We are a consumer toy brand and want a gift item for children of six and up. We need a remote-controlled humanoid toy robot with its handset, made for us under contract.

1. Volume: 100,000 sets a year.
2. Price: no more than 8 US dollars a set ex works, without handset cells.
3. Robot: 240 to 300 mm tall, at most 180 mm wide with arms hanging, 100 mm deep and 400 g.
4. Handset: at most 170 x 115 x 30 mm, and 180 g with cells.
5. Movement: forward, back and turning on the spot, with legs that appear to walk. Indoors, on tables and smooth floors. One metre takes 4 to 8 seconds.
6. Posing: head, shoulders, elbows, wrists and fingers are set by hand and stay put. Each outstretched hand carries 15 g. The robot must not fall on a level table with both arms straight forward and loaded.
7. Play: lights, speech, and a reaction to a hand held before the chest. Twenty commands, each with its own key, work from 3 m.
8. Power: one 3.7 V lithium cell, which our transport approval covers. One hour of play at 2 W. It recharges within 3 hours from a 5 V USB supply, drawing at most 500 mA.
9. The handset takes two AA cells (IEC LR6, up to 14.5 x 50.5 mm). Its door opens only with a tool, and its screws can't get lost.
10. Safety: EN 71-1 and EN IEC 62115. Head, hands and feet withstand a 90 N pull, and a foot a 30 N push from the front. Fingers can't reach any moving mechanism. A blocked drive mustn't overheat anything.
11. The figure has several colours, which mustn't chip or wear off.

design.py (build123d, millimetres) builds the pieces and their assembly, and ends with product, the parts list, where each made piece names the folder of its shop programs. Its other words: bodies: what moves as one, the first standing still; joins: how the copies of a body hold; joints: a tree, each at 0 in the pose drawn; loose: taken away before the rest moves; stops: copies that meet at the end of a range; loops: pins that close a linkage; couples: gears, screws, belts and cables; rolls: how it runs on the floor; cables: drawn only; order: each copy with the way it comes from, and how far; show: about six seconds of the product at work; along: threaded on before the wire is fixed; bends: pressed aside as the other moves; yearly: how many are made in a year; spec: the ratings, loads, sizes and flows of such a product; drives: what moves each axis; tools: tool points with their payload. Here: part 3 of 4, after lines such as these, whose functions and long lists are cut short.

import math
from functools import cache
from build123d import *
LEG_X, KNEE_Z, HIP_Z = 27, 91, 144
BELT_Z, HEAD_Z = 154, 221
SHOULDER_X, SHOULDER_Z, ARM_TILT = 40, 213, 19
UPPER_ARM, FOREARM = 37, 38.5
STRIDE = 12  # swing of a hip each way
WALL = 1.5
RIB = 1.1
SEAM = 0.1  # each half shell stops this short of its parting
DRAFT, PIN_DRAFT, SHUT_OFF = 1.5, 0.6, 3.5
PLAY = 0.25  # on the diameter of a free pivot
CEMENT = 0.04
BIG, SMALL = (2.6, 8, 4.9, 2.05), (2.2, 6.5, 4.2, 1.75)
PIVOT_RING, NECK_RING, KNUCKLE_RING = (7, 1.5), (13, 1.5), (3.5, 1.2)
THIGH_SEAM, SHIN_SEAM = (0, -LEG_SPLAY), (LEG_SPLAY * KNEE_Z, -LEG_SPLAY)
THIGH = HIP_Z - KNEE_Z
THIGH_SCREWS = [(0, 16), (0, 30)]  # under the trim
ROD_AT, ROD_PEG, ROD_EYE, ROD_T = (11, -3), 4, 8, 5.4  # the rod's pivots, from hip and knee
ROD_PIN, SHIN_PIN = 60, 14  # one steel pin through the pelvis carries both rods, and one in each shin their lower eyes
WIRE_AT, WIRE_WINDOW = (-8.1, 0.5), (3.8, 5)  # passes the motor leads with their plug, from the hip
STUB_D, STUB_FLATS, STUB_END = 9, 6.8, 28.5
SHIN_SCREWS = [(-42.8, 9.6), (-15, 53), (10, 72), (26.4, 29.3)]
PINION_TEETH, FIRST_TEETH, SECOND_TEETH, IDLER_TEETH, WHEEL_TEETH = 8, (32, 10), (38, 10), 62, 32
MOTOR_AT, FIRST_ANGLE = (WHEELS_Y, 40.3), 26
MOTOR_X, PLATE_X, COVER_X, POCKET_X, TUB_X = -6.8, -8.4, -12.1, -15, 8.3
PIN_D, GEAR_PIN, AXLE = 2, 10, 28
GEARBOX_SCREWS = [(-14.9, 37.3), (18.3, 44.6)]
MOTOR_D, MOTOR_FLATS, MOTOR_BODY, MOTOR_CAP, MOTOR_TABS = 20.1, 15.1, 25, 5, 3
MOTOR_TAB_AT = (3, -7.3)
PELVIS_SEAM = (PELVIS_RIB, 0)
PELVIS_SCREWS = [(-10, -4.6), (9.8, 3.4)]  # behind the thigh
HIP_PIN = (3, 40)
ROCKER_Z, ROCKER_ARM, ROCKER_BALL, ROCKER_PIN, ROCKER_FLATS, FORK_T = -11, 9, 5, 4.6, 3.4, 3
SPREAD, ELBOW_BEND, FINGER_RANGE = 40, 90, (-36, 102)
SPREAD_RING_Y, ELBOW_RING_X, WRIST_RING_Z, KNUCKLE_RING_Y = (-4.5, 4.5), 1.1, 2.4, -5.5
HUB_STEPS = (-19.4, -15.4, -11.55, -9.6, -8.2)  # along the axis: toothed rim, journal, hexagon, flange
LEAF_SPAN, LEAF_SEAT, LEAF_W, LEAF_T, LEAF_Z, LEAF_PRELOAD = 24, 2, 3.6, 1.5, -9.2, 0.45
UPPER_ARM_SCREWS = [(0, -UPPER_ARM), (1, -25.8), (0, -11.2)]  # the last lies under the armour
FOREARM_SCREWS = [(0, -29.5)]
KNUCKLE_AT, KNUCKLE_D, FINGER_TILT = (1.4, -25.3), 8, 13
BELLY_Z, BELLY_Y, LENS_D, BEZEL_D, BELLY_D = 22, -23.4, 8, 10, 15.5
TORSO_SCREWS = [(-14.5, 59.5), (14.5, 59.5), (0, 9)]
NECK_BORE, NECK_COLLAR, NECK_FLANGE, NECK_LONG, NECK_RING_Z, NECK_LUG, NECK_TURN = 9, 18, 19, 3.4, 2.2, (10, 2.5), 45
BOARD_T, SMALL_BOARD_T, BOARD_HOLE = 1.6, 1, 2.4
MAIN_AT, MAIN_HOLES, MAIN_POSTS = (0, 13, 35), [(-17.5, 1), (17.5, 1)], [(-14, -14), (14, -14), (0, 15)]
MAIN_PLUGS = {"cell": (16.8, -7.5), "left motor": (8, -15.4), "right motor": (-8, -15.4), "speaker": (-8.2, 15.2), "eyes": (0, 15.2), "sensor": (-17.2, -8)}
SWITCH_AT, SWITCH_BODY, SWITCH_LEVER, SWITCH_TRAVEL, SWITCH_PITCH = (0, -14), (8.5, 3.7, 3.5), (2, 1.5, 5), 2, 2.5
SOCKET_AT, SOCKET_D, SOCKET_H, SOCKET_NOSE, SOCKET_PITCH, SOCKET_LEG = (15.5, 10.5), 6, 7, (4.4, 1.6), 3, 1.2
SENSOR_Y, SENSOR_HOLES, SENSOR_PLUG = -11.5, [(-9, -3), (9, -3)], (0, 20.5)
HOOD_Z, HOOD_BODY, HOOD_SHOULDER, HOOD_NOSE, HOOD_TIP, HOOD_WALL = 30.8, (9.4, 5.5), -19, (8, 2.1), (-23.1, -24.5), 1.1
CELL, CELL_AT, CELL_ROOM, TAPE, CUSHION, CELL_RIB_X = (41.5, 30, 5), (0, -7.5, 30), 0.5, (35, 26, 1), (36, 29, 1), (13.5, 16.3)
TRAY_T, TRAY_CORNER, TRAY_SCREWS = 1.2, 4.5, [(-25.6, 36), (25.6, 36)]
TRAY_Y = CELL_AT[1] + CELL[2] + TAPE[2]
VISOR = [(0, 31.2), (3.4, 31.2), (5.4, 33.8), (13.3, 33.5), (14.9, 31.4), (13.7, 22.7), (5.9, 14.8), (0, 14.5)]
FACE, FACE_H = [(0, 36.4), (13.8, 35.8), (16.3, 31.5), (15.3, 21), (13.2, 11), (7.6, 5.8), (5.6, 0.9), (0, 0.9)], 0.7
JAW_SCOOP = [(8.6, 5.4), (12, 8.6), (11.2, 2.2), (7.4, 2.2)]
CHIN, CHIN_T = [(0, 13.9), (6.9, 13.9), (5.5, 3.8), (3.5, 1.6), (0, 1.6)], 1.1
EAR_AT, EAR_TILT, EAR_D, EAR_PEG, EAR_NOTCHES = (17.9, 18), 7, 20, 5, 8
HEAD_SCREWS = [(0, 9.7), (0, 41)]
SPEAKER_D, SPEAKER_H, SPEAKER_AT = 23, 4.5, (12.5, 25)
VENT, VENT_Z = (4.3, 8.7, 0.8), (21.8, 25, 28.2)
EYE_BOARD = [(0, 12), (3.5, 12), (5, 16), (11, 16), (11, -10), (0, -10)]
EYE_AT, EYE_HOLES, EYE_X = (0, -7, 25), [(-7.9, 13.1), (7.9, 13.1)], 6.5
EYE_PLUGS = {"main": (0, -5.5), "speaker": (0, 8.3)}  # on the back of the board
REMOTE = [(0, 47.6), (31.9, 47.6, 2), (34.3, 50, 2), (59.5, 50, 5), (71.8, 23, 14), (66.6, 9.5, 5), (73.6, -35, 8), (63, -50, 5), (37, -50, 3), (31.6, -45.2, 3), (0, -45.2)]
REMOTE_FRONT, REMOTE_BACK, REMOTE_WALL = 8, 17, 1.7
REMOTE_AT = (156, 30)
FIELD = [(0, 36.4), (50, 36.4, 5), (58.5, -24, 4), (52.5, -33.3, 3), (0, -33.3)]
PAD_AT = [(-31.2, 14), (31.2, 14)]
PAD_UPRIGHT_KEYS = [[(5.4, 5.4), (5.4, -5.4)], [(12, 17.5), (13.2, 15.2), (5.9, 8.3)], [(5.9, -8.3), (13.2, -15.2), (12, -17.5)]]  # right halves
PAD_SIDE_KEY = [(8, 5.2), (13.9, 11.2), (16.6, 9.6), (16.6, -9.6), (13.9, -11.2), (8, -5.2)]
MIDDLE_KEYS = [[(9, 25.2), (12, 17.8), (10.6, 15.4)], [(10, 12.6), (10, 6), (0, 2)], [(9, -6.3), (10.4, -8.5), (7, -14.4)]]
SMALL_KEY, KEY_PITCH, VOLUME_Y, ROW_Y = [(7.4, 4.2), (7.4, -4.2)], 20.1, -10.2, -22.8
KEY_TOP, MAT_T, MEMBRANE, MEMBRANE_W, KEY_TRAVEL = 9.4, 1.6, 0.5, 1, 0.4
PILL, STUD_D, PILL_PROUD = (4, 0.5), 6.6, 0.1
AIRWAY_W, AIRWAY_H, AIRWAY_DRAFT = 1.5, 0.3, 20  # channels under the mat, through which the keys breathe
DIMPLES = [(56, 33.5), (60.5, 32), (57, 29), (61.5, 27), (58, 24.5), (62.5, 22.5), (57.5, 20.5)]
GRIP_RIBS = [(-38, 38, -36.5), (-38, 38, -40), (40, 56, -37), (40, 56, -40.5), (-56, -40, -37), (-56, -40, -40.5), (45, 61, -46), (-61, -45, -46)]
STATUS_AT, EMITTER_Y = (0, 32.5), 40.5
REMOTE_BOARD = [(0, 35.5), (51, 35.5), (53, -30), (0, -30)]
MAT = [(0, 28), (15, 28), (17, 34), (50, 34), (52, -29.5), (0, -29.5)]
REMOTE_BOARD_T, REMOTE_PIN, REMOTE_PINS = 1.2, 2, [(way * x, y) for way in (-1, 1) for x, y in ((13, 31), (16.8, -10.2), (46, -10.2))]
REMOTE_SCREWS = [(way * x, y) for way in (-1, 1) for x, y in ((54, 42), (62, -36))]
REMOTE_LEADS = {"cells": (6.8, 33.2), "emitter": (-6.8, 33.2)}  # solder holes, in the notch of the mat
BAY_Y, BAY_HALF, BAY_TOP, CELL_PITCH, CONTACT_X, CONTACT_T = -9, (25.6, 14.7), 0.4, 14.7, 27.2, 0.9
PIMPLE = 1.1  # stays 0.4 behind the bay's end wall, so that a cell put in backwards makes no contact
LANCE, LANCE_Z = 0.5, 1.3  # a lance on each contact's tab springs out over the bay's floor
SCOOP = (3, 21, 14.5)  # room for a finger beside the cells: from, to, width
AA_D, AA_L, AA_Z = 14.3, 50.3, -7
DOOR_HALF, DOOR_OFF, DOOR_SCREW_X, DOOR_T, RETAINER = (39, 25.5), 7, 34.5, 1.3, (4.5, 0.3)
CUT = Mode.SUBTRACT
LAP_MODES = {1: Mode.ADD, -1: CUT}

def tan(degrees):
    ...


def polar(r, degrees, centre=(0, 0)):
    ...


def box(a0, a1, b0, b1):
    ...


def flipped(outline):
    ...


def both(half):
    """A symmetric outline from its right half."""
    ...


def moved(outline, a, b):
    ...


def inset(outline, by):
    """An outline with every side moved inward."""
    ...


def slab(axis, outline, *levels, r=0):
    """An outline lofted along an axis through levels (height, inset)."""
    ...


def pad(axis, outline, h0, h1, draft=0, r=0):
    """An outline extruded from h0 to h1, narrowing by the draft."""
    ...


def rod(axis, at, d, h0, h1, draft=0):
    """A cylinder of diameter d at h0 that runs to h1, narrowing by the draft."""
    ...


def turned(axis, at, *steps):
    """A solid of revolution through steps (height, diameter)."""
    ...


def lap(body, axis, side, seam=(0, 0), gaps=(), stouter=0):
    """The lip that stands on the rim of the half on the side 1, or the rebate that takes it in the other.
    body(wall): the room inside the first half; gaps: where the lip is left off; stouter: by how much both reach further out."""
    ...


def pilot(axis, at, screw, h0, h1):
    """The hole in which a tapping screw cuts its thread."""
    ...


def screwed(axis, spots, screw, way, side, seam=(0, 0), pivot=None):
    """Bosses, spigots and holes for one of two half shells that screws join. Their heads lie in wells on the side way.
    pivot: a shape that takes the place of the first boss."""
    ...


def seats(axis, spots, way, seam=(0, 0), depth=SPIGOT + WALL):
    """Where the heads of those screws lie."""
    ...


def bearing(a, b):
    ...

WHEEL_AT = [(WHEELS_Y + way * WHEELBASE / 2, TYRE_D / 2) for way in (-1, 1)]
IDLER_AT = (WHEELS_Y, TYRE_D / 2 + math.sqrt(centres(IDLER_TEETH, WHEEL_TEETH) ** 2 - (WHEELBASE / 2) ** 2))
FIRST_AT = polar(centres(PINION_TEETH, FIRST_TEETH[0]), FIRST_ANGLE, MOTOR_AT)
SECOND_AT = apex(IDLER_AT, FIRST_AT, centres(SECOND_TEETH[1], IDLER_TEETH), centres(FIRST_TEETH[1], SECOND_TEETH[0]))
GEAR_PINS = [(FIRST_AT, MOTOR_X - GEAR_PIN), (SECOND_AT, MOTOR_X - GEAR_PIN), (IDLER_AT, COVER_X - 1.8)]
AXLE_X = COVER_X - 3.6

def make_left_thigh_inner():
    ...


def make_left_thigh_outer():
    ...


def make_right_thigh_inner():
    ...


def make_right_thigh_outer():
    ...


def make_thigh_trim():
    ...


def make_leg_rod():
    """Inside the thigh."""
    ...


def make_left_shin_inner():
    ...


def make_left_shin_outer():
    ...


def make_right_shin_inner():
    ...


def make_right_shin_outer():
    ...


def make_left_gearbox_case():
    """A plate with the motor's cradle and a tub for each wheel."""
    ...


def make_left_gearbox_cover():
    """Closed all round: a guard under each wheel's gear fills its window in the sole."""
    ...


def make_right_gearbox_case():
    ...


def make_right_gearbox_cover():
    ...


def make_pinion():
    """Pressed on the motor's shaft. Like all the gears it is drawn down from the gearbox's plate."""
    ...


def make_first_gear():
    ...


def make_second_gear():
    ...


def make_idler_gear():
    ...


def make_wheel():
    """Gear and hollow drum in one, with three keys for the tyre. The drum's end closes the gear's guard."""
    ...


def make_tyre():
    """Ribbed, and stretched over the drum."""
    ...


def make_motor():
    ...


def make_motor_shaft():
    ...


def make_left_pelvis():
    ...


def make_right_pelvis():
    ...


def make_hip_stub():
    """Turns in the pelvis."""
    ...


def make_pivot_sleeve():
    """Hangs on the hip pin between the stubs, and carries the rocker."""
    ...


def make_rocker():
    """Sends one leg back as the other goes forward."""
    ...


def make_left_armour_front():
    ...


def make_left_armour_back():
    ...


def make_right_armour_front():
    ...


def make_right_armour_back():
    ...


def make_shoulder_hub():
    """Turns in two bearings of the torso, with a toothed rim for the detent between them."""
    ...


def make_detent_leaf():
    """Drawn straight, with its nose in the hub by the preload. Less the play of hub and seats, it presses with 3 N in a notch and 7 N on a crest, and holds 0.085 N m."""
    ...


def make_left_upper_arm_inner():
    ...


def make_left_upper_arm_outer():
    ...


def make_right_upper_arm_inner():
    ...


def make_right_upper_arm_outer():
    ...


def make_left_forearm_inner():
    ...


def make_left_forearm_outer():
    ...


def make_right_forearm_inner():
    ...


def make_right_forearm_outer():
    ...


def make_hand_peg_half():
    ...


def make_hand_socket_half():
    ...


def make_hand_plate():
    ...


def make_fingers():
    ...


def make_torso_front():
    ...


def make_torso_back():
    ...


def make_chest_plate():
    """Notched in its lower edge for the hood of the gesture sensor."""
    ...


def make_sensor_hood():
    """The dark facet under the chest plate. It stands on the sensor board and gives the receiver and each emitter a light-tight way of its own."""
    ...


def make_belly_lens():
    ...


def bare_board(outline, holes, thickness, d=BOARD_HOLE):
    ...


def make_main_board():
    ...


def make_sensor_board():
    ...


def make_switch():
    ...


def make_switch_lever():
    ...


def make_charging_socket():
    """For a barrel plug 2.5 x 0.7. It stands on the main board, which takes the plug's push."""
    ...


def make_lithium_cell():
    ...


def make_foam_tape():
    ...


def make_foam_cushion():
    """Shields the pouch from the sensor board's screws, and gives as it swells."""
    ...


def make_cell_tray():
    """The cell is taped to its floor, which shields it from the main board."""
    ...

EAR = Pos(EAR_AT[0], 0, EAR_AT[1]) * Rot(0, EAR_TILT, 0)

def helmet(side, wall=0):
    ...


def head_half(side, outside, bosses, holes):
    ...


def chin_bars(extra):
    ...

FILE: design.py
def make_head_front():
    x, y, z = EYE_AT
    outside = [helmet(-1, -FACE_H) & pad("y", both(FACE), -3, -30, 0.6), [bar & helmet(-1, -FACE_H - CHIN_T - 0.1) for bar in chin_bars(0)]]
    bosses = [rod("y", (a, z + b), 2 * SMALL[0] + 0.2, y - SMALL_BOARD_T, -25, -0.6) for a, b in EYE_HOLES]
    holes = [pilot("y", (a, z + b), SMALL, y, y - SMALL[1] - 0.8) for a, b in EYE_HOLES] + [pad("y", inset(both(VISOR), -0.25), -4, -25, 0.6)]
    holes += [pad("y", outline, -2, -25, -0.6) - helmet(-1, 0.5) for outline in (JAW_SCOOP, flipped(JAW_SCOOP))]
    return head_half(-1, outside, bosses, holes)


def make_head_back():
    y, z = SPEAKER_AT
    stop = NECK_LUG[0] * math.sin(math.radians(NECK_TURN)) + NECK_LUG[1]
    bosses = [pad("y", box(way * (stop + 0.1), way * 20, -2, NECK_LONG + 1.9), 4, 20, -0.6) for way in (-1, 1)]  # the neck's lug meets these
    bosses.append(rod("y", (0, z), SPEAKER_D + 2.2, y - 2, 25, -1) - turned("y", (0, z), (0, SPEAKER_D + 0.4), (y, SPEAKER_D + 0.1), (y, SPEAKER_D - 1.2), (30, SPEAKER_D - 2)))
    holes = [pad("y", box(way * VENT[0], way * VENT[1], level - VENT[2], level + VENT[2]), y + 2, 25, r=0.7) for way in (-1, 1) for level in VENT_Z]
    return head_half(1, [], bosses, holes)


def make_visor():
    """Set in from behind; its flange lies on the inside of the face."""
    with BuildPart() as visor:
        add(helmet(-1, 0.3) & pad("y", inset(both(VISOR), -0.08), -11, -25, 0.6))
        add(helmet(-1, WALL + CEMENT) & pad("y", both([(0, 35.3), (10, 35.3), (10, 16.8), (6, 13), (0, 13)]), -8, -25))
        add(helmet(-1, WALL + 1.3), mode=CUT)
    return visor.part


def make_chin():
    with BuildPart() as chin:
        add(helmet(-1, -FACE_H - CHIN_T) & pad("y", both(CHIN), -12, -25, r=0.6))
        add([helmet(-1, -FACE_H - CEMENT), *chin_bars(0.05)], mode=CUT)
    return chin.part


def make_ear_cap():
    with BuildPart() as ear:
        add(turned("x", (0, 0), (-4, EAR_D + 0.3), (1.2, EAR_D - 0.2), (1.8, 17.6), (1.8, 16.8), (2.5, 16.4), (3.2, 13.6), (3.2, 10), (2.7, 9)))
        add([pad("x", box(6, 9.5, -0.4, 0.4), 2.2, 4, -5).rotate(Axis.X, k * 360 / EAR_NOTCHES) for k in range(EAR_NOTCHES)], mode=CUT)
        add(turned("x", (0, 0), (-5, EAR_D - 2.4), (0.3, EAR_D - 2.8), (1.2, 13.5)), mode=CUT)
        for side in (-1, 1):  # the rim lies on the head, whichever way round
            skin = helmet(1, -0.15).moved(EAR.inverse() * Pos(0, -0.2, 0))
            add(skin if side > 0 else mirror(skin, about=Plane.XZ, mode=Mode.PRIVATE), mode=CUT)
        add(turned("x", (0, 0), (2, EAR_PEG), (-2.7, EAR_PEG), (-3, EAR_PEG - 0.6)))
        add(rod("x", (0, 0), EAR_PEG - 2.4, -4, 1), mode=CUT)
    return ear.part


def make_eye_board():
    return bare_board(EYE_BOARD, EYE_HOLES, SMALL_BOARD_T)


def make_speaker():
    with BuildPart() as speaker:
        add(turned("z", (0, 0), (-SPEAKER_H, 11), (-2.7, 11), (-2.7, 17), (-1, SPEAKER_D - 3.6), (-1, SPEAKER_D), (0, SPEAKER_D), (0, SPEAKER_D - 3.4), (-0.5, SPEAKER_D - 3.4), (-1.4, 8), (-0.7, 3)))
        with Locations((0, -7, -3)):
            Box(5, 1.8, 0.6)  # solder pads
    return speaker.part


# Remote

PAD_KEYS = [*map(both, PAD_UPRIGHT_KEYS), PAD_SIDE_KEY, flipped(PAD_SIDE_KEY)]
KEYS = ([moved(key, *at) for at in PAD_AT for key in PAD_KEYS] + [both(key) for key in MIDDLE_KEYS]
        + [moved(both(SMALL_KEY), x, VOLUME_Y) for x, _ in PAD_AT] + [moved(both(SMALL_KEY), k * KEY_PITCH, ROW_Y) for k in range(-2, 3)])
KEY_CENTRES = [tuple((min(p[i] for p in key) + max(p[i] for p in key)) / 2 for i in (0, 1)) for key in KEYS]
MAT_Z = REMOTE_FRONT - REMOTE_WALL - MAT_T
DOOR_SCREWS = [(way * DOOR_SCREW_X, BAY_Y) for way in (-1, 1)]
DOOR_SEAT = 1.9 - REMOTE_BACK


def remote_half(side, depth, bosses, outside, holes):
    outline, edge = both(REMOTE), 1.8
    towers, spigots, wells = screwed("z", REMOTE_SCREWS, BIG, -1, side)
    cradle = [pad("z", box(-5, 5, EMITTER_Y - RIB, EMITTER_Y + 1 + RIB), -side, side * 20, -PIN_DRAFT)]
    with BuildPart() as room:
        add(slab("z", [(*p[:2], max(p[2] - 1, 1)) for p in outline], (-side, REMOTE_WALL), (side * (depth - edge - 0.8), REMOTE_WALL + depth * tan(1)), (side * (depth - REMOTE_WALL), REMOTE_WALL + 1.2)))
        add(towers + cradle + bosses, mode=CUT)
    with BuildPart() as shell:
        add(slab("z", outline, (side * SEAM, 0), (side * (depth - edge), depth * tan(1)), (side * depth, edge + 0.2)))
        add(lap(lambda wall: slab("z", [(*p[:2], max(p[2] - 0.5, 1.5)) for p in outline], (-1, wall + 0.1), (1, wall + 0.1)), "z", side, gaps=[pad("z", box(-6, 6, EMITTER_Y, 60), -2, 2)]), mode=LAP_MODES[side])
        add(room.part, mode=CUT)
        add(spigots + outside)
        add(wells + holes + [turned("y", (0, 0), (EMITTER_Y - 3, 3.6), (EMITTER_Y - 0.05, 3.6), (EMITTER_Y - 0.05, 5.9), (EMITTER_Y + 1.05, 5.9), (EMITTER_Y + 1.05, 5.1), (52, 5.1))], mode=CUT)
    return shell.part


def make_remote_front():
    face = REMOTE_FRONT
    outside = [slab("z", box(x0, x1, y - 0.7, y + 0.7), (face - 0.5, 0), (face + 0.4, 0.2), r=0.4) for x0, x1, y in GRIP_RIBS]
    outside += [turned("z", at, (face - 1, REMOTE_PIN), (MAT_Z - 3, REMOTE_PIN), (MAT_Z - 3.3, REMOTE_PIN - 0.6)) for at in REMOTE_PINS]  # locate mat and board
    holes = [slab("z", both(FIELD), (face - 0.5, 0.5), (face + 0.5, -0.5)), rod("z", STATUS_AT, 2, 3, face + 1)] + [pad("z", inset(key, -0.25), 5, face + 1, r=1.2) for key in KEYS]
    holes += [turned("z", (way * x, y), (face - 0.5, 1), (face + 0.5, 3)) for x, y in DIMPLES for way in (-1, 1)]
    return remote_half(1, face, [], outside, holes)

def make_remote_back():
    back, (long, wide), under, floor = -REMOTE_BACK, BAY_HALF, MAT_Z - REMOTE_BOARD_T, DOOR_SEAT + DOOR_T
    about = lambda a, b, y=0: box(-a, a, BAY_Y + y - b, BAY_Y + y + b)
    bay = about(CONTACT_X + 2.4, wide + 1.5)
    scoop = box(*SCOOP[:2], BAY_Y + wide - 4, BAY_Y + wide + SCOOP[2])
    bosses = [pad("z", bay, 2, back, -0.5), pad("z", inset(scoop, -WALL), 2, back, -0.5, r=5), pad("z", about(*[v + 1.4 for v in DOOR_HALF], DOOR_OFF), back + 2 * WALL, back)]
    bosses += [turned("z", at, (back, 8.4), (DOOR_SEAT + 3.1, 8.2), (DOOR_SEAT + 3.1, 5.2), (DOOR_SEAT + SMALL[1] + 0.5, 5)) for at in DOOR_SCREWS]
    posts = [at for at in REMOTE_PINS if abs(at[0]) > long or at[1] > BAY_Y + wide]
    bosses += [rod("z", at, 4.6, 2, back, -PIN_DRAFT) for at in posts]
    outside = [pad("z", inset(bay, 0.1), -1, BAY_TOP + 1.3), pad("z", inset(scoop, 0.1 - WALL), -1, BAY_TOP + 1.3, r=4.9)] + [rod("z", at, 4.2, -0.5, under) for at in REMOTE_PINS]
    holes = [pad("z", about(long, wide), BAY_TOP, back, -0.6), pad("z", scoop, BAY_TOP, back, -0.6, r=3.5), pad("z", about(*[v + 0.15 for v in DOOR_HALF], DOOR_OFF), back + WALL, back - 1, r=3)]
    holes += [turned("z", at, (back, 7), (floor, 7), (floor, RETAINER[0] + 0.4), (floor + 0.5, RETAINER[0] + 0.4), (floor + 0.5, SMALL[3] + 0.1), (0, SMALL[3] - 0.2)) for at in DOOR_SCREWS] + [rod("z", at, REMOTE_PIN + 0.25, under + 1, back + 4.5 if at in posts else MAT_Z - 3.6, PIN_DRAFT) for at in REMOTE_PINS]
    for y in (-CELL_PITCH / 2, CELL_PITCH / 2):  # throats and slots for the contacts, and holes for their tabs, with a ledge for each lance
        holes += [pad("z", about(CONTACT_X + 0.5, 4.6, y), BAY_TOP, back, -0.6), pad("z", moved(box(0, 1.1, -6.6, 6.6), CONTACT_X - 0.1, BAY_Y + y), BAY_TOP, back, -0.5)]
        holes += [pad("z", moved(box(way * -0.1, way * (CONTACT_T + 0.05 + out), -1.5 - out / 2, 1.5 + out / 2), way * CONTACT_X, BAY_Y + y), z, 3) for way in (-1, 1) for out, z in ((0, -1), (LANCE + 0.3, LANCE_Z - 0.15))]
    holes.append(pad("z", moved(box(-1.1, 0, -CELL_PITCH / 2 - 6.6, CELL_PITCH / 2 + 6.6), 0.1 - CONTACT_X, BAY_Y), BAY_TOP, back, -0.5))
    return remote_half(-1, REMOTE_BACK, bosses, outside, holes)


def make_battery_door():
    seat = DOOR_SEAT + REMOTE_BACK
    with BuildPart() as door:
        with BuildSketch(), Locations((0, DOOR_OFF)):
            RectangleRounded(2 * DOOR_HALF[0], 2 * DOOR_HALF[1], 3)
        extrude(amount=WALL)
        with GridLocations(2 * DOOR_SCREW_X, 0, 2, 1):
            Cylinder(3.4, seat + DOOR_T, align=(Align.CENTER, Align.CENTER, Align.MIN))
            Cylinder(SMALL[2] / 2 + 0.2, 2 * seat, mode=CUT)
            Hole((SMALL[0] + PLAY) / 2)
        add([pad("z", box(x - RIB / 2, x + RIB / 2, -12, 12), 1, REMOTE_BACK + AA_Z - 7.4) for x in (-20, 0, 20)])  # keep the cells from rattling
    return door.part


def make_keypad():
    """Silicone of 40 Shore A. Each key stands on a membrane and closes at 1.5 to 2 N. A carbon pill is moulded on to the stud under it."""
    (pad_x, pad_y), half, edge = PAD_AT[1], AIRWAY_W / 2, max(x for x, _ in MAT) + 1
    sideways = box(pad_x - PAD_SIDE_KEY[1][0], edge, pad_y - half, pad_y + half)
    airways = [box(x - half, x + half, VOLUME_Y, edge) for x in (-pad_x, 0, pad_x)] + [sideways, flipped(sideways), box(-edge, edge, ROW_Y - half, ROW_Y + half)]
    with BuildPart() as keypad:
        add(pad("z", both(MAT), 0, MAT_T, r=2))
        add([pad("z", inset(key, -MEMBRANE_W), -1, MAT_T - MEMBRANE, r=1.2) for key in KEYS] + [rod("z", at, REMOTE_PIN + 0.1, -1, 3) for at in REMOTE_PINS], mode=CUT)
        add([pad("z", airway, 0, AIRWAY_H, AIRWAY_DRAFT) for airway in airways], mode=CUT)
        add([slab("z", key, (MAT_T - 0.3, 0), (KEY_TOP - MAT_Z - 0.4, 0.1), (KEY_TOP - MAT_Z, 0.5), r=1) for key in KEYS] + [rod("z", at, STUD_D, KEY_TRAVEL + PILL_PROUD, MAT_T) for at in KEY_CENTRES])
        add([rod("z", at, PILL[0], 0, KEY_TRAVEL + PILL[1]) for at in KEY_CENTRES], mode=CUT)
    return keypad.part


def make_carbon_pill():
    with BuildPart() as pill:
        Cylinder(PILL[0] / 2, PILL[1], align=(Align.CENTER, Align.CENTER, Align.MIN))
    return pill.part


def make_remote_board():
    return bare_board(REMOTE_BOARD, REMOTE_PINS, REMOTE_BOARD_T, REMOTE_PIN + 0.2)


def contact(plus=(), minus=(), half=6.4):
    """A plate with a pimple for each plus and a conical spring for each minus, 7 long when free, and over each a tab with a lance."""
    with BuildPart() as plate:
        add(pad("x", box(-half, half, WALL + 0.1 - REMOTE_BACK - AA_Z, BAY_TOP - AA_Z), 0, CONTACT_T, r=1))
        add([turned("x", (y, 0), (0.5, 5), (-PIMPLE, 3.5)) for y in plus] + [turned("x", (y, 0), (0.5, 8), (AA_L + PIMPLE - 0.2 - 2 * CONTACT_X, 3.4)) - turned("x", (y, 0), (0, 6.5), (-4, 0.9)) for y in minus])
        top, catch = BAY_TOP + 2.4 - AA_Z, LANCE_Z - AA_Z
        tab = [(0.5, 0), (CONTACT_T, 0), (CONTACT_T, catch), (CONTACT_T + LANCE, catch), (CONTACT_T, top - 0.2), (CONTACT_T, top), (0.5, top)]
        add([pad("y", tab, y - 1.2, y + 1.2) for y in (*plus, *minus)])
    return plate.part


def make_plus_contact():
    return contact(plus=[0])


def make_minus_contact():
    return contact(minus=[0])


def make_bridge_contact():
    return contact([CELL_PITCH / 2], [-CELL_PITCH / 2], CELL_PITCH / 2 + 6.4)


def make_aa_cell():
    with BuildPart() as cell:
        add(turned("z", (0, 0), (0, AA_D - 0.8), (0.5, AA_D), (AA_L - 1.7, AA_D), (AA_L - 1.2, AA_D - 0.8), (AA_L - 1.2, 5.1), (AA_L, 5.1)))
    return cell.part


def make_infrared_led():
    with BuildPart() as led:
        add([rod("z", (0, 0), 5.8, 0, 1), rod("z", (0, 0), 5, 1, 6.1)])
        with Locations((0, 0, 6.1)):
            Sphere(2.5)
        with Locations((0, 0, -2)), GridLocations(2.54, 0, 2, 1):
            Box(0.5, 0.5, 4)
    return led.part


# Fasteners

def tapping_screw(screw):
    d, length, head, _ = screw
    with BuildPart() as pan:
        add(turned("z", (0, 0), (-length, 0.2 * d), (0.8 * d - length, d), (0, d), (0, head), (0.48 * d, head), (0.83 * d, 0.67 * head)))
        with Locations((0, 0, 0.83 * d)):  # cross recess
            Box(0.55 * head, 0.2 * d, d, mode=CUT)
            Box(0.2 * d, 0.55 * head, d, mode=CUT)
    return pan.part


def make_body_screw():
    return tapping_screw(BIG)


def make_small_screw():
    return tapping_screw(SMALL)


def make_screw_retainer():
    """Keeps a door screw in the door; drawn as opened by the thread."""
    with BuildPart() as washer:
        Cylinder(RETAINER[0] / 2, RETAINER[1], align=(Align.CENTER, Align.CENTER, Align.MIN))
        Hole(SMALL[0] / 2)
    return washer.part


def o_ring(bore, cord):
    with BuildPart() as torus:
        Torus((bore + cord) / 2, cord / 2)
    return torus.part


def make_pivot_ring():
    return o_ring(*PIVOT_RING)


def make_neck_ring():
    return o_ring(*NECK_RING)


def make_knuckle_ring():
    return o_ring(*KNUCKLE_RING)


def dowel(d, length):
    with BuildPart() as pin:
        Cylinder(d / 2, length, align=(Align.CENTER, Align.CENTER, Align.MIN))
        chamfer(pin.edges().filter_by(GeomType.CIRCLE), d / 10)
    return pin.part


def make_gear_pin():
    return dowel(PIN_D, GEAR_PIN)


def make_axle():
    return dowel(PIN_D, AXLE)


def make_hip_pin():
    return dowel(*HIP_PIN)


def make_shin_pin():
    return dowel(ROD_PEG, SHIN_PIN)


def make_rod_pin():
    return dowel(ROD_PEG, ROD_PIN)


# Places. Each pair of limbs is listed left, then right.

WAYS = (1, -1)
HEAD, TORSO, PELVIS = Pos(0, 0, HEAD_Z), Pos(0, 0, BELT_Z), Pos(0, 0, HIP_Z)
TURNS = [Rot(0, 0, 0), Rot(0, 0, 180)]
ARMS = [Pos(way * SHOULDER_X, 0, SHOULDER_Z) * Rot(0, -way * ARM_TILT, 0) for way in WAYS]
ELBOWS = [arm * Pos(0, 0, -UPPER_ARM) for arm in ARMS]
HANDS = [elbow * Pos(0, 0, -FOREARM) * turn for elbow, turn in zip(ELBOWS, TURNS)]
KNUCKLES = [hand * Pos(KNUCKLE_AT[0], 0, KNUCKLE_AT[1]) * Rot(0, -FINGER_TILT, 0) for hand in HANDS]
SHINS = [Pos(way * LEG_X, 0, 0) for way in WAYS]
THIGHS = [shin * Pos(0, 0, KNEE_Z) for shin in SHINS]
FORWARD, BACKWARD = Rot(90, 0, 0), Rot(-90, 0, 0)  # turn a flat piece's z to -y or +y
MAIN, SENSOR, EYES = TORSO * Pos(MAIN_AT) * FORWARD, TORSO * Pos(0, SENSOR_Y, BELLY_Z) * FORWARD, HEAD * Pos(EYE_AT) * FORWARD
SWITCH, SOCKET = (MAIN * Pos(at) * Rot(180, 0, 0) for at in (SWITCH_AT, SOCKET_AT))
BATTERY = TORSO * Pos(CELL_AT) * BACKWARD
HANDSET = Pos(*REMOTE_AT, REMOTE[3][1]) * FORWARD
BAY = HANDSET * Pos(0, BAY_Y, AA_Z)


def handed(frames, places):
    """Places given in a left limb's frame, in the left and the right limb."""
    planes = [Plane(place) for place in places]
    flip = lambda v, way: (way * v.X, v.Y, v.Z)
    return [frame * Plane(flip(p.origin, way), flip(p.x_dir, way), flip(p.z_dir, way)).location for frame, way in zip(frames, WAYS) for p in planes]


def across(at, x, angle=0):
    """A place in a leg whose z runs outward along the axles."""
    return Plane((x, *at), (0, *polar(1, angle)), (1, 0, 0)).location


def meshed(at, count, angle, other_at, other_count):
    """The angle at which a gear meshes with one that stands at this angle."""
    line = bearing(at, other_at)
    return line + 180 - (180 - count * (line - angle)) / other_count


FIRST_TURN = meshed(MOTOR_AT, PINION_TEETH, 0, FIRST_AT, FIRST_TEETH[0])
SECOND_TURN = meshed(FIRST_AT, FIRST_TEETH[1], FIRST_TURN, SECOND_AT, SECOND_TEETH[0])
IDLER_TURN = meshed(SECOND_AT, SECOND_TEETH[1], SECOND_TURN, IDLER_AT, IDLER_TEETH)
WHEELS = handed(SHINS, [across(at, PLATE_X, meshed(IDLER_AT, IDLER_TEETH, IDLER_TURN, at, WHEEL_TEETH)) for at in WHEEL_AT])
MOTORS = [shin * Pos(way * MOTOR_X, *MOTOR_AT) * turn for shin, way, turn in zip(SHINS, WAYS, TURNS)]
PIVOT_RINGS = handed(ARMS, [*(Pos(0, y, 0) * FORWARD for y in SPREAD_RING_Y), across((0, -UPPER_ARM), ELBOW_RING_X), Pos(0, 0, WRIST_RING_Z - UPPER_ARM - FOREARM)])
BODY_SCREWS = {
    "shin": handed(SHINS, seats("x", SHIN_SCREWS, -1, SHIN_SEAM)),
    "thigh": handed(THIGHS, seats("x", THIGH_SCREWS, 1, THIGH_SEAM)),
    "hip": handed(THIGHS, seats("x", [(0, THIGH)], 1, depth=STUB_END - LEG_X + WALL)),
    "torso": [TORSO * seat for seat in seats("y", TORSO_SCREWS, 1)],
    "remote": [HANDSET * seat for seat in seats("z", REMOTE_SCREWS, -1)]}
SMALL_SCREWS = {
    "gearbox": handed(SHINS, seats("x", GEARBOX_SCREWS, -1, depth=WALL - PLATE_X)),
    "forearm": handed(ELBOWS, seats("x", FOREARM_SCREWS, -1)),
    "upper arm": handed(ARMS, seats("x", UPPER_ARM_SCREWS, -1)),
    "armour": handed(ARMS, seats("y", [(0, 0)], 1)),
    "pelvis": [PELVIS * seat for seat in seats("x", PELVIS_SCREWS, 1, PELVIS_SEAM)],
    "main": [MAIN * Pos(*at, BOARD_T) for at in MAIN_HOLES],
    "sensor": [SENSOR * Pos(at) * Rot(180, 0, 0) for at in SENSOR_HOLES],
    "tray": [TORSO * seat for seat in seats("y", TRAY_SCREWS, 1, depth=TRAY_Y + TRAY_T)],
    "eyes": [EYES * Pos(at) * Rot(180, 0, 0) for at in EYE_HOLES],
    "head": [HEAD * seat for seat in seats("y", HEAD_SCREWS, 1)],
    "door": [HANDSET * seat for seat in seats("z", DOOR_SCREWS, -1, depth=-DOOR_SEAT)]}


def copies(piece, places):
    return [place * piece for place in places]


if __name__ == "__main__":
    assembly = Compound(children=[
        TORSO * make_torso_front(),  # Torso front-1
        TORSO * make_torso_back(),  # Torso back-1
        TORSO * make_chest_plate(),  # Chest plate-1
        TORSO * Pos(0, BELLY_Y + 2.2, BELLY_Z) * TURNS[1] * make_belly_lens(),  # Belly lens-1
        MAIN * make_main_board(),  # Main board-1
        SWITCH * make_switch(),  # Power switch-1
        SWITCH * make_switch_lever(),  # Power switch lever-1
        SOCKET * make_charging_socket(),  # Charging socket-1
        SENSOR * make_sensor_board(),  # Sensor board-1
        BATTERY * make_lithium_cell(),  # Lithium cell-1
        BATTERY * Pos(0, 0, CELL[2]) * make_foam_tape(),  # Foam tape-1
        BATTERY * make_foam_cushion(),  # Foam cushion-1
        TORSO * make_cell_tray(),  # Cell tray-1
        TORSO * Pos(0, 0, HOOD_Z) * make_sensor_hood(),  # Sensor hood-1
        HEAD * make_head_front(),  # Head front-1
        HEAD * make_head_back(),  # Head back-1
        HEAD * make_visor(),  # Visor-1
        HEAD * make_chin(),  # Chin-1
        *copies(make_ear_cap(), [HEAD * turn * EAR for turn in TURNS]),  # Ear cap
        EYES * make_eye_board(),  # Eye board-1
        HEAD * Pos(0, *SPEAKER_AT) * BACKWARD * make_speaker(),  # Speaker-1
        *copies(make_shoulder_hub(), [arm * turn for arm, turn in zip(ARMS, TURNS)]),  # Shoulder hub
        *copies(make_detent_leaf(), [arm * turn * Pos(sum(HUB_STEPS[:2]) / 2, 0, LEAF_Z) for arm, turn in zip(ARMS, TURNS)]),  # Detent leaf
        ARMS[0] * make_left_armour_front(),  # Left armour front-1
        ARMS[0] * make_left_armour_back(),  # Left armour back-1
        ARMS[1] * make_right_armour_front(),  # Right armour front-1
        ARMS[1] * make_right_armour_back(),  # Right armour back-1
        ARMS[0] * make_left_upper_arm_inner(),  # Left upper arm inner-1
        ARMS[0] * make_left_upper_arm_outer(),  # Left upper arm outer-1
        ARMS[1] * make_right_upper_arm_inner(),  # Right upper arm inner-1
        ARMS[1] * make_right_upper_arm_outer(),  # Right upper arm outer-1
        ELBOWS[0] * make_left_forearm_inner(),  # Left forearm inner-1
        ELBOWS[0] * make_left_forearm_outer(),  # Left forearm outer-1
        ELBOWS[1] * make_right_forearm_inner(),  # Right forearm inner-1
        ELBOWS[1] * make_right_forearm_outer(),  # Right forearm outer-1
        *copies(make_hand_peg_half(), HANDS),  # Hand peg half
        *copies(make_hand_socket_half(), HANDS),  # Hand socket half
        *copies(make_hand_plate(), HANDS),  # Hand plate
        *copies(make_fingers(), KNUCKLES),  # Fingers
        *copies(make_pivot_ring(), PIVOT_RINGS),  # Pivot ring
        *copies(make_knuckle_ring(), [hand * Pos(KNUCKLE_AT[0], KNUCKLE_RING_Y, KNUCKLE_AT[1]) * FORWARD for hand in HANDS]),  # Knuckle ring
        HEAD * Pos(0, 0, NECK_RING_Z) * make_neck_ring(),  # Neck ring-1
        PELVIS * make_left_pelvis(),  # Left pelvis-1
        PELVIS * make_right_pelvis(),  # Right pelvis-1
        *copies(make_hip_stub(), [PELVIS * turn for turn in TURNS]),  # Hip stub
        PELVIS * across((0, 0), -HIP_PIN[1] / 2) * make_hip_pin(),  # Hip pin-1
        PELVIS * across(ROD_AT, -ROD_PIN / 2) * make_rod_pin(),  # Rod pin-1
        PELVIS * make_pivot_sleeve(),  # Pivot sleeve-1
        PELVIS * Pos(0, 0, ROCKER_Z) * make_rocker(),  # Rocker-1
        THIGHS[0] * make_left_thigh_inner(),  # Left thigh inner-1
        THIGHS[0] * make_left_thigh_outer(),  # Left thigh outer-1
        THIGHS[1] * make_right_thigh_inner(),  # Right thigh inner-1
        THIGHS[1] * make_right_thigh_outer(),  # Right thigh outer-1
        *copies(make_thigh_trim(), [thigh * turn for thigh, turn in zip(THIGHS, TURNS)]),  # Thigh trim
        *copies(make_leg_rod(), [thigh * Pos(0, *ROD_AT) for thigh in THIGHS]),  # Leg rod
        *copies(make_shin_pin(), handed(THIGHS, [across(ROD_AT, -SHIN_PIN / 2)])),  # Shin pin
        SHINS[0] * make_left_shin_inner(),  # Left shin inner-1
        SHINS[0] * make_left_shin_outer(),  # Left shin outer-1
        SHINS[1] * make_right_shin_inner(),  # Right shin inner-1
        SHINS[1] * make_right_shin_outer(),  # Right shin outer-1
        SHINS[0] * make_left_gearbox_case(),  # Left gearbox case-1
        SHINS[0] * make_left_gearbox_cover(),  # Left gearbox cover-1
        SHINS[1] * make_right_gearbox_case(),  # Right gearbox case-1
        SHINS[1] * make_right_gearbox_cover(),  # Right gearbox cover-1
        *copies(make_motor(), MOTORS),  # Motor
        *copies(make_motor_shaft(), MOTORS),  # Motor shaft
        *copies(make_pinion(), handed(SHINS, [across(MOTOR_AT, PLATE_X)])),  # Pinion
        *copies(make_first_gear(), handed(SHINS, [across(FIRST_AT, PLATE_X, FIRST_TURN)])),  # First gear
        *copies(make_second_gear(), handed(SHINS, [across(SECOND_AT, PLATE_X, SECOND_TURN)])),  # Second gear
        *copies(make_idler_gear(), handed(SHINS, [across(IDLER_AT, PLATE_X, IDLER_TURN)])),  # Idler gear
        *copies(make_wheel(), WHEELS),  # Wheel
        *copies(make_tyre(), WHEELS),  # Tyre
        *copies(make_gear_pin(), handed(SHINS, [across(*pin) for pin in GEAR_PINS])),  # Gear pin
        *copies(make_axle(), handed(SHINS, [across(at, AXLE_X) for at in WHEEL_AT])),  # Axle
        HANDSET * make_remote_front(),  # Remote front-1
        HANDSET * make_remote_back(),  # Remote back-1
        HANDSET * Pos(0, BAY_Y, -REMOTE_BACK) * make_battery_door(),  # Battery door-1
        HANDSET * Pos(0, 0, MAT_Z) * make_keypad(),  # Keypad-1
        *copies(make_carbon_pill(), [HANDSET * Pos(*at, MAT_Z + KEY_TRAVEL) for at in KEY_CENTRES]),  # Carbon pill
        HANDSET * Pos(0, 0, MAT_Z - REMOTE_BOARD_T) * make_remote_board(),  # Remote board-1
        HANDSET * Pos(0, EMITTER_Y, 0) * BACKWARD * make_infrared_led(),  # Infrared LED-1
        BAY * Pos(CONTACT_X, CELL_PITCH / 2, 0) * make_plus_contact(),  # Plus contact-1
        BAY * Pos(CONTACT_X, -CELL_PITCH / 2, 0) * make_minus_contact(),  # Minus contact-1
        BAY * TURNS[1] * Pos(CONTACT_X, 0, 0) * make_bridge_contact(),  # Bridge contact-1
        *copies(make_aa_cell(), [BAY * turn * Pos(CONTACT_X - PIMPLE - AA_L, CELL_PITCH / 2, 0) * Rot(0, 90, 0) for turn in TURNS]),  # AA cell
        *copies(make_screw_retainer(), [HANDSET * Pos(*at, DOOR_SEAT + DOOR_T + 0.05) for at in DOOR_SCREWS]),  # Screw retainer
        *copies(make_body_screw(), sum(BODY_SCREWS.values(), [])),  # Body screw
        *copies(make_small_screw(), sum(SMALL_SCREWS.values(), [])),  # Small screw
    ])


SIDES = ("left", "right")
WHITE, RED, GREY, BLACK, NATURAL = "#f4f4f2 plastic", "#e2231a plastic", "#b7b9bd plastic", "#1c1c1e plastic", "#eeeadc plastic"
MOULDED = {
    ("ABS", WHITE): ["Torso front", "Torso back", "Head front", "Head back", "Left pelvis", "Right pelvis", "Hand peg half", "Hand socket half", "Fingers", "Remote front", "Remote back", "Battery door"]
    + [f"{side.title()} {limb} {half}" for side in SIDES for limb in ("upper arm", "forearm", "thigh", "shin") for half in ("inner", "outer")],
    ("ABS", RED): ["Ear cap", "Chin", "Hand plate", "Thigh trim"] + [f"{side.title()} armour {half}" for side in SIDES for half in ("front", "back")],
    ("ABS", GREY): ["Chest plate"],
    ("ABS", BLACK): ["Sensor hood", "Cell tray"] + [f"{side.title()} gearbox {half}" for side in SIDES for half in ("case", "cover")],
    ("PC", "#141a33 plastic"): ["Visor"],
    ("PC", "#f4402c plastic"): ["Belly lens"],
    ("acetal (POM)", BLACK): ["Shoulder hub", "Wheel", "Leg rod"],
    ("acetal (POM)", NATURAL): ["Detent leaf", "Hip stub", "Pivot sleeve", "Rocker", "Pinion", "First gear", "Second gear", "Idler gear"],
    ("TPE", "black rubber"): ["Tyre"],
    ("silicone", "#dc2a26 plastic"): ["Keypad"],
    ("FR4", "green plastic"): ["Main board", "Sensor board", "Eye board", "Remote board"]}
# The 6 V winding runs at 7700 rpm on the cell, and draws no more than cell and bridge give. The knurl and the capacitor across its tags aren't drawn
MOTOR, SLIDE_SWITCH = "small brushed DC motor 130, 6 V, 12500 rpm, with knurled shaft and 100 nF suppressor", "slide switch SPDT, 8.5 x 3.7, 2 mm travel, lever 5"
PIECES = {name: {"folder": name.lower().replace(" ", "_"), "material": material, "finish": finish} for (material, finish), names in MOULDED.items() for name in names}
PIECES["Detent leaf"]["flexible"] = True
PIECES |= {
    "Motor": {"bought": MOTOR, "material": "steel", "finish": "zinc steel", "grams": 16},
    "Motor shaft": {"bought": MOTOR, "material": "steel", "finish": "steel", "grams": 0.9},
    "Lithium cell": {"bought": "lithium polymer pouch cell 503040, 3.7 V, 600 mAh, two leads, with a protection board that has its own thermistor", "material": "foil pouch, lithium polymer", "finish": "silver foil", "grams": 13},
    "Foam tape": {"bought": "double-sided foam tape {} x {} x {}".format(*TAPE), "material": "foam", "finish": "white foam", "grams": 0.1},
    "Foam cushion": {"bought": "self-adhesive EVA foam pad {} x {} x {}".format(*CUSHION), "material": "foam", "finish": "black foam", "grams": 0.1},
    "Power switch": {"bought": SLIDE_SWITCH, "material": "zinc steel", "finish": "zinc steel", "grams": 0.24},
    "Power switch lever": {"bought": SLIDE_SWITCH, "material": "pom", "finish": "black plastic", "grams": 0.04},
    "Charging socket": {"bought": "charging socket for the 2.5 mm plug of a USB lead, 5 V 1 A, upright, through-hole legs", "material": "PBT", "finish": "black plastic", "grams": 0.6},
    "Speaker": {"bought": "small loudspeaker 23 x 4.5, 8 ohm, 0.5 W", "material": "zinc steel", "finish": "zinc steel", "grams": 3.2},
    "Infrared LED": {"bought": "infrared LED 5 mm, 940 nm, 1.3 V 100 mA", "material": "epoxy", "finish": "clear", "grams": 0.3},
    "Carbon pill": {"bought": "conductive carbon pill {} x {} for silicone keypads, under 100 ohm".format(*PILL), "material": "conductive silicone", "finish": "black rubber", "grams": 0.008},
    "AA cell": {"bought": "CELL AA", "grams": 23},
    **{f"{kind} contact": {"bought": f"AA battery contact, {kind.lower()}, with lanced tab, nickel plated", "material": "spring steel", "finish": "nickel", "grams": grams, "flexible": kind != "Plus"}
       for kind, grams in (("Plus", 0.5), ("Minus", 0.7), ("Bridge", 1.2))},
    **{f"{name} ring": {"bought": "ORING {}x{}".format(*size)} for name, size in (("Pivot", PIVOT_RING), ("Neck", NECK_RING), ("Knuckle", KNUCKLE_RING))},
    "Gear pin": {"bought": f"ISO2338 {PIN_D}x{GEAR_PIN}"}, "Axle": {"bought": f"ISO2338 {PIN_D}x{AXLE}"},
    "Hip pin": {"bought": "hardened dowel pin {} m6 x {}, steel, ISO 8734".format(*HIP_PIN), "material": "hardened steel, 60 HRC", "finish": "ground steel", "grams": 2.2},
    "Rod pin": {"bought": f"hardened dowel pin {ROD_PEG} m6 x {ROD_PIN}, steel, ISO 8734", "material": "hardened steel, 60 HRC", "finish": "ground steel", "grams": 5.9},
    "Shin pin": {"bought": f"ISO2338 {ROD_PEG}x{SHIN_PIN}"},
    "Screw retainer": {"bought": "push-on retaining washer for a 2.2 screw, 1.8 x {} x {}, nylon".format(*RETAINER), "material": "nylon", "finish": "white plastic", "grams": 0.01},
    "Body screw": {"bought": "TAPPING {}x{}".format(*BIG)}, "Small screw": {"bought": "TAPPING {}x{}".format(*SMALL)}}


def screws(group, k=None):
    """The copies of a group of screws; with k, those of the left (0) or right (1) limb."""
    piece, groups = ("Body screw", BODY_SCREWS) if group in BODY_SCREWS else ("Small screw", SMALL_SCREWS)
    first = sum(len(places) for places in list(groups.values())[:list(groups).index(group)]) + 1
    names = [f"{piece}-{first + n}" for n in range(len(groups[group]))]
    return names if k is None else names[k * len(names) // 2:(k + 1) * len(names) // 2]


def at(frame, *point):
    return [round(v, 3) for v in (frame * Pos(*point)).position]


def along(frame, *way):
    return [round(v, 5) for v in (frame * Pos(*way)).position - frame.position]


def hinge(name, on, moves, place, axis, **words):
    return {"name": name, "type": "hinge", "on": on, "moves": moves, "at": place, "axis": axis, **words}


def put(what, way=None, travel=30):
    return {"put": [what] if isinstance(what, str) else what, **({"from": way, "travel": travel} if way else {})}


def stretched(o_ring):
    return {"put": [o_ring], "in_place": "opened"}


def group(name, *steps):
    return {"group": name, "steps": list(steps)}


X, FRONT, BACK, UP = [1, 0, 0], [0, -1, 0], [0, 1, 0], [0, 0, 1]


def arm_words(k):
    side, way, n, arm, hand = SIDES[k], WAYS[k], k + 1, ARMS[k], HANDS[k]
    own = lambda name: f"{side.title()} {name}-1"
    pair = lambda name: [own(f"{name} inner"), own(f"{name} outer")]
    pegs, sockets, fingers, hub, leaf = (f"{name}-{n}" for name in ("Hand peg half", "Hand socket half", "Fingers", "Shoulder hub", "Detent leaf"))
    *spread_rings, elbow_ring, wrist_ring, knuckle_ring = *(f"Pivot ring-{4 * k + i}" for i in (1, 2, 3, 4)), f"Knuckle ring-{n}"
    out, inward, thumbward = along(arm, way, 0, 0), along(arm, -way, 0, 0), along(hand, 0, 1, 0)
    lift = along(arm, -1, 0, 0)
    return {
        "bodies": {f"{side} armour": [hub, own("armour front"), own("armour back"), *screws("armour", k)], f"{side} upper arm": [*pair("upper arm"), *spread_rings, *screws("upper arm", k)],
                   f"{side} forearm": [*pair("forearm"), elbow_ring, wrist_ring, *screws("forearm", k)], f"{side} hand": [pegs, sockets, knuckle_ring, f"Hand plate-{n}"], f"{side} fingers": [fingers]},
        "joins": [[pegs, sockets, "glue"], [f"Hand plate-{n}", pegs, "glue"], [f"Hand plate-{n}", sockets, "glue"]],
        # An arm swings all round once it is spread far enough to pass the head
        "joints": [hinge(f"{side} shoulder", "torso", f"{side} armour", at(arm, 0, 0, 0), lift, holds_by=[leaf, hub], after={f"{side} spread": 30}),
                   hinge(f"{side} spread", f"{side} armour", f"{side} upper arm", at(arm, 0, 0, 0), [0, -way, 0], range=[0, SPREAD], holds_by=[spread_rings[0], own("armour front")]),
                   hinge(f"{side} elbow", f"{side} upper arm", f"{side} forearm", at(ELBOWS[k], 0, 0, 0), lift, range=[0, ELBOW_BEND], holds_by=[elbow_ring, own("upper arm outer")]),
                   hinge(f"{side} wrist", f"{side} forearm", f"{side} hand", at(hand, 0, 0, 0), along(arm, 0, 0, way), holds_by=[wrist_ring, pegs]),
                   hinge(f"{side} knuckle", f"{side} hand", f"{side} fingers", at(KNUCKLES[k], 0, 0, 0), along(hand, 0, -1, 0), range=list(FINGER_RANGE), holds_by=[knuckle_ring, fingers])],
        "stops": [{"joint": f"{side} spread", "at": end, "between": [own(f"upper arm {half}"), own("armour front")]} for end, half in ((0, "inner"), (SPREAD, "outer"))]
        + [{"joint": f"{side} elbow", "at": end, "between": [own("forearm outer"), own("upper arm outer")]} for end in (0, ELBOW_BEND)]
        + [{"joint": f"{side} knuckle", "at": end, "between": [fingers, stop]} for end, stop in zip(FINGER_RANGE, (pegs, f"Hand plate-{n}"))],
        "bends": [[leaf, hub]],
        "order": [group(f"{side} hand", put(pegs), *(put(piece, thumbward) for piece in (knuckle_ring, fingers, sockets)), put(f"Hand plate-{n}", out, 15), stretched(wrist_ring)),
                  group(f"{side} forearm", put(own("forearm outer")), put(elbow_ring, inward), put(f"@{side} hand", inward, 40), put(own("forearm inner"), inward), put(screws("forearm", k), inward)),
                  group(f"{side} limb", put(own("upper arm outer")), *(put(ring, end, 10) for ring, end in zip(spread_rings, (FRONT, BACK))), put(f"@{side} forearm", inward), put(own("upper arm inner"), inward), put(screws("upper arm", k), inward)),
                  group(f"{side} arm", put(own("armour front")), put(f"@{side} limb", BACK), put(hub, BACK), put(own("armour back"), BACK), put(screws("armour", k), BACK))]}

def leg_words(k):
    side, way, n, shin = SIDES[k], WAYS[k], k + 1, SHINS[k]
    own = lambda name: f"{side.title()} {name}-1"
    copy = lambda name: f"{name}-{n}"
    ends = {"front": 2 * k + 1, "rear": 2 * k + 2}
    pins = [f"Gear pin-{3 * k + i}" for i in (1, 2, 3)] + [f"Axle-{i}" for i in ends.values()]
    out, inward = [way, 0, 0], [-way, 0, 0]
    axles = {"rotor": MOTOR_AT, "first gear": FIRST_AT, "second gear": SECOND_AT, "idler": IDLER_AT, "front wheel": WHEEL_AT[0], "rear wheel": WHEEL_AT[1]}
    meshes = [("idler", "front wheel", WHEEL_TEETH / IDLER_TEETH, copy("Idler gear"), f"Wheel-{ends['front']}"),
              ("rear wheel", "idler", IDLER_TEETH / WHEEL_TEETH, f"Wheel-{ends['rear']}", copy("Idler gear")),
              ("second gear", "idler", IDLER_TEETH / SECOND_TEETH[1], copy("Second gear"), copy("Idler gear")),
              ("first gear", "second gear", SECOND_TEETH[0] / FIRST_TEETH[1], copy("First gear"), copy("Second gear")),
              ("rotor", "first gear", FIRST_TEETH[0] / PINION_TEETH, copy("Pinion"), copy("First gear"))]
    return {
        "bodies": {f"{side} thigh": [copy("Hip stub"), own("thigh inner"), own("thigh outer"), copy("Thigh trim"), *screws("thigh", k), *screws("hip", k)], f"{side} rod": [copy("Leg rod")],
                   f"{side} shin": [own("shin inner"), own("shin outer"), own("gearbox case"), own("gearbox cover"), copy("Motor"), copy("Shin pin"), *pins, *screws("shin", k), *screws("gearbox", k)],
                   f"{side} rotor": [copy("Motor shaft"), copy("Pinion")], f"{side} first gear": [copy("First gear")], f"{side} second gear": [copy("Second gear")], f"{side} idler": [copy("Idler gear")],
                   **{f"{side} {end} wheel": [f"Wheel-{i}", f"Tyre-{i}"] for end, i in ends.items()}},
        "joins": [[copy("Pinion"), copy("Motor shaft"), "press"], [copy("Thigh trim"), own("thigh outer"), "snap"], [copy("Shin pin"), own("shin outer"), "press"], ["Rod pin-1", own("pelvis"), "press"]]
        + [[f"Tyre-{i}", f"Wheel-{i}", "press"] for i in ends.values()],
        # Nothing holds a hip: the feet drag the legs to and fro. Knee, rod and rocker have no stops of their own, and swing only as far as the hip lets them
        "joints": [hinge(f"{side} hip", "torso", f"{side} thigh", at(shin, 0, 0, HIP_Z), [-1, 0, 0], range=[-STRIDE, STRIDE], holds_by="load"),
                   hinge(f"{side} knee", f"{side} thigh", f"{side} shin", at(shin, 0, 0, KNEE_Z), [-1, 0, 0]),
                   hinge(f"{side} rod", "torso", f"{side} rod", at(shin, 0, ROD_AT[0], HIP_Z + ROD_AT[1]), [-1, 0, 0])]
        + [hinge(f"{side} {name}", f"{side} shin", f"{side} {name}", at(shin, way * PLATE_X, *place), X) for name, place in axles.items()],
        "loops": [{"between": [f"{side} rod", f"{side} shin"], "at": at(shin, 0, ROD_AT[0], KNEE_Z + ROD_AT[1]), "axis": X},
                  {"type": "slot", "between": [f"{side} thigh", "rocker"], "at": at(PELVIS, way * ROCKER_ARM, 0, ROCKER_Z), "axis": X, "along": [-way * ROCKER_Z, 0, ROCKER_ARM]}],  # the ball is free in the plane of its fork
        "stops": [{"joint": f"{side} hip", "at": end, "between": [own("thigh inner"), "Rod pin-1"]} for end in (-STRIDE, STRIDE)],
        "couples": [{"follows": f"{side} {a}", "drive": f"{side} {b}", "ratio": -ratio, "between": [p, q]} for a, b, ratio, p, q in meshes],
        # On 3.7 V, less bridge and resettable fuse: 0.55 mN m at the 0.2 A that the fuse holds and 1.7 stalled, through 48.6 : 1 at 72 %; 6400 rpm when gliding, which is 0.165 m/s
        "drives": [{"joint": f"{side} front wheel", "by": [copy("Motor"), copy("Motor shaft")], "rated": 0.019, "peak": 0.059, "speed": 790}],
        "order": [*(group(f"{side} {end} wheel", put(f"Wheel-{i}"), put(f"Tyre-{i}", out, 20)) for end, i in ends.items()),
                  group(f"{side} motor", put([copy("Motor"), copy("Motor shaft")]), put(copy("Pinion"), inward, 10)),
                  group(f"{side} gearbox", put(own("gearbox case")), put(f"@{side} motor", out), put(pins, inward), *(put(f"@{side} {end} wheel", inward) for end in ends),
                        *(put(copy(gear), inward, 15) for gear in ("Idler gear", "First gear", "Second gear")), put(own("gearbox cover"), inward, 15), put(screws("gearbox", k), inward, 15)),
                  group(f"{side} shin", put(own("shin outer")), put(f"@{side} gearbox", inward, 50), put(copy("Shin pin"), inward, 15), put(copy("Leg rod"), inward, 15), put(own("shin inner"), inward), put(screws("shin", k), inward, 35)),
                  group(f"{side} leg", put(own("thigh inner")), put(f"@{side} shin", out, 40))],
        # The leg goes on with its thigh still open, so that the rod's eye and the stub's flats are in view
        "mounting": [put(f"@{side} leg", out), put(own("thigh outer"), out), put(screws("thigh", k) + screws("hip", k), out), put(copy("Thigh trim"), out, 10)]}


def lead(finish, *route, d=1):
    """A cable along (body, frame, points...), heading at each point from the one before to the one after."""
    stations = [(body, (frame * Pos(*point)).position) for body, frame, *points in route for point in points]
    ways = [(stations[min(k + 1, len(stations) - 1)][1] - p).normalized() if k == 0 else (p - stations[k - 1][1]).normalized() for k, (_, p) in enumerate(stations)]
    return {"d": d, "finish": f"{finish} plastic", "through": [[body, [round(v, 2) for v in p], [round(v, 3) for v in (a + b).normalized()]] for (body, p), a, b in zip(stations, ways, ways[1:] + ways[-1:])]}


def plug(name, toward, a=0, b=0, high=4.3):
    """The last stretch of a lead, into its socket on the main board. toward: the side that it comes from."""
    x, y = MAIN_PLUGS[name]
    return "torso", MAIN, (x + a + 1.4 * toward[0], y + b + 1.4 * toward[1], BOARD_T + high + 4.4), (x + a, y + b, BOARD_T + high + 1), (x + a, y + b, BOARD_T + high)


def solder_hole(name, way):
    x, y = REMOTE_LEADS[name]
    return [(x + 1.8 * way, y - back, MAT_Z - REMOTE_BOARD_T - under) for back, under in ((2.5, 5.5), (0, 3), (0, 0))]


def eye_plug(name, a, way=1):
    """The last stretch of a lead, into its socket on the back of the eye board, or the first, out of it."""
    x, y = EYE_PLUGS[name]
    return "head", EYES, *[(x + a, y - 1.2, -8), (x + a, y, -5.3), (x + a, y, -4.3)][::way]


def behind_cell(*points):
    """A stretch of a lead between the cell's tray and the main board: x, height, and how far from the tray."""
    return "torso", TORSO, *((x, TRAY_Y + TRAY_T + off, z) for x, z, off in points)


def motor_lead(k, pole):
    side, way, y, z = SIDES[k], WAYS[k], *MOTOR_AT
    tab, run, off = MOTOR_X + MOTOR_BODY + MOTOR_TABS / 2, -6.5, 0.55 * pole
    turned_out = lambda *points: [(way * x, y, z) for x, y, z in points]
    window, low = (WIRE_AT[0] + 0.4 + off, WIRE_AT[1] + 0.5), z + MOTOR_TAB_AT[1]
    return lead("red" if pole > 0 else "black",
                (f"{side} shin", SHINS[k], *turned_out((tab, y + pole * MOTOR_TAB_AT[0], low - 0.3), (tab - 0.3, y - 6, low - 1.4 - off), (tab - 3.5, y - 9.5 - off, low + 2), (10 + off, y - 9, z + 10),
                                                       (4 + off, run, 66), (off, run, KNEE_Z - 6), (off, run, KNEE_Z + 4))),
                (f"{side} thigh", THIGHS[k], *turned_out((off, run, 14), (off - 7, run, 24), (off - 1, run, 36), (-2, window[0], THIGH - 3), (-7.5, window[0], THIGH + window[1]))),
                ("torso", PELVIS, *turned_out((15.5, window[0], window[1] + 0.5), (12.3, window[0], 6), (10, window[0] + 2, 12), (8.5 + off, 0, 19.5))),
                behind_cell(*((way * x, z, depth) for x, z, depth in ((10 + off, 18, 2), (12 + off, 32, 2), (8, 37 + off, 2), (4 - off, 33, 2), (6 - off, 27, 1.5)))),
                plug(f"{side} motor", (0, 1), way * 0.6 * pole))


def cores(routes, d=1):
    return [lead(colour, *route, d=d) for colour, route in zip(("red", "black", "yellow", "green", "blue", "white"), routes)]


POLES = (1, -1)
CABLES = [motor_lead(k, pole) for k in (0, 1) for pole in POLES] + [
    *cores([("torso", BATTERY, (CELL[0] / 2, 12.8 + 0.6 * pole, CELL[2] / 2), (CELL[0] / 2 + 2.6, 13.4 + 0.6 * pole, CELL[2] / 2 + 2.5), (CELL[0] / 2 + 2, 13.4 + 0.6 * pole, CELL[2] + 3.6)),
            behind_cell((20, 22, 2.6 - 0.6 * pole), (21, 32, 1.5 - 0.6 * pole), (16, 40 + 0.6 * pole, 1), (-4, 41 + 0.6 * pole, 1), (-8, 37, 1.5 - 0.6 * pole), (-3, 32 - 0.6 * pole, 1.2), (10, 28 - pole, 1.1)), plug("cell", (-1, 0), 0, -pole, 5.7)] for pole in POLES),
    *cores([("head", HEAD, (1.5 * pole, SPEAKER_AT[0] - 3.3, SPEAKER_AT[1] - 7), (7 + 0.6 * pole, 5, 16), (12 + 0.6 * pole, 4, 22), (5 + 0.6 * pole, 4, 28)), eye_plug("speaker", pole / 2)] for pole in POLES),
    *cores(([eye_plug("main", 0.5 - pin, -1), ("head", HEAD, (way * 4.4, 1.5 + 0.8 * pin, 13.8), (way * 5, 0.8 * pin, 9), (way * 2.5, 0.8 * pin, 5)),
             ("torso", TORSO, (way * 1.5, 0.8 * pin, 64), (way * 1.5 + pin / 2, 0.4 * pin, 58)), plug(name, (0, 1), a)]
            for pin, way, name, a in [(k - 2, 1, "eyes", k - 1.5) for k in range(4)] + [(2 + k, -1, "speaker", k - 0.5) for k in range(2)]), d=0.7),
    *cores(([("torso", SENSOR, (-pin, SENSOR_PLUG[1] + 2.6, SMALL_BOARD_T + 1.5), (-2 - pin, SENSOR_PLUG[1] + 7, 0)), ("torso", TORSO, (-7 - pin, -4, 50.5)),
             behind_cell((-11 - 0.8 * pin, 45, 2), (-8 - 0.8 * pin, 22, 2), (-12.5, 16.5 + 0.6 * pin, 2), (-17.2, 21 + pin, 2)), plug("sensor", (0, -1), 0, pin)] for pin in (k - 2.5 for k in range(6))), d=0.7),
    *cores([("remote", HANDSET, (CONTACT_X + 0.5, BAY_Y + pole * CELL_PITCH / 2, BAY_TOP + 2.2), (CONTACT_X + 6, BAY_Y + pole * CELL_PITCH / 2, 1.5),
             (36 - 0.7 * pole, 8, 0), (28 - 0.5 * pole, 23.5 - 0.6 * pole, -1), (13, 25.5 - 0.7 * pole, -2), *solder_hole("cells", -pole))] for pole in POLES),
    *cores([("remote", HANDSET, (1.27 * pole, EMITTER_Y - 4, 0), (1.5 * pole, EMITTER_Y - 10, pole - 2), (1.5 * pole - 3.5, EMITTER_Y - 13, pole - 3), *solder_hole("emitter", pole))] for pole in POLES)]
CONTACTS, PILLS = [f"{kind} contact-1" for kind in ("Plus", "Minus", "Bridge")], [f"Carbon pill-{k + 1}" for k in range(len(KEYS))]
REMOTE_COPIES = [f"{name}-1" for name in ("Remote front", "Remote back", "Battery door", "Keypad", "Remote board", "Infrared LED", "AA cell")]
REMOTE_COPIES += [*CONTACTS, *PILLS, "AA cell-2", "Screw retainer-1", "Screw retainer-2", *screws("remote"), *screws("door")]
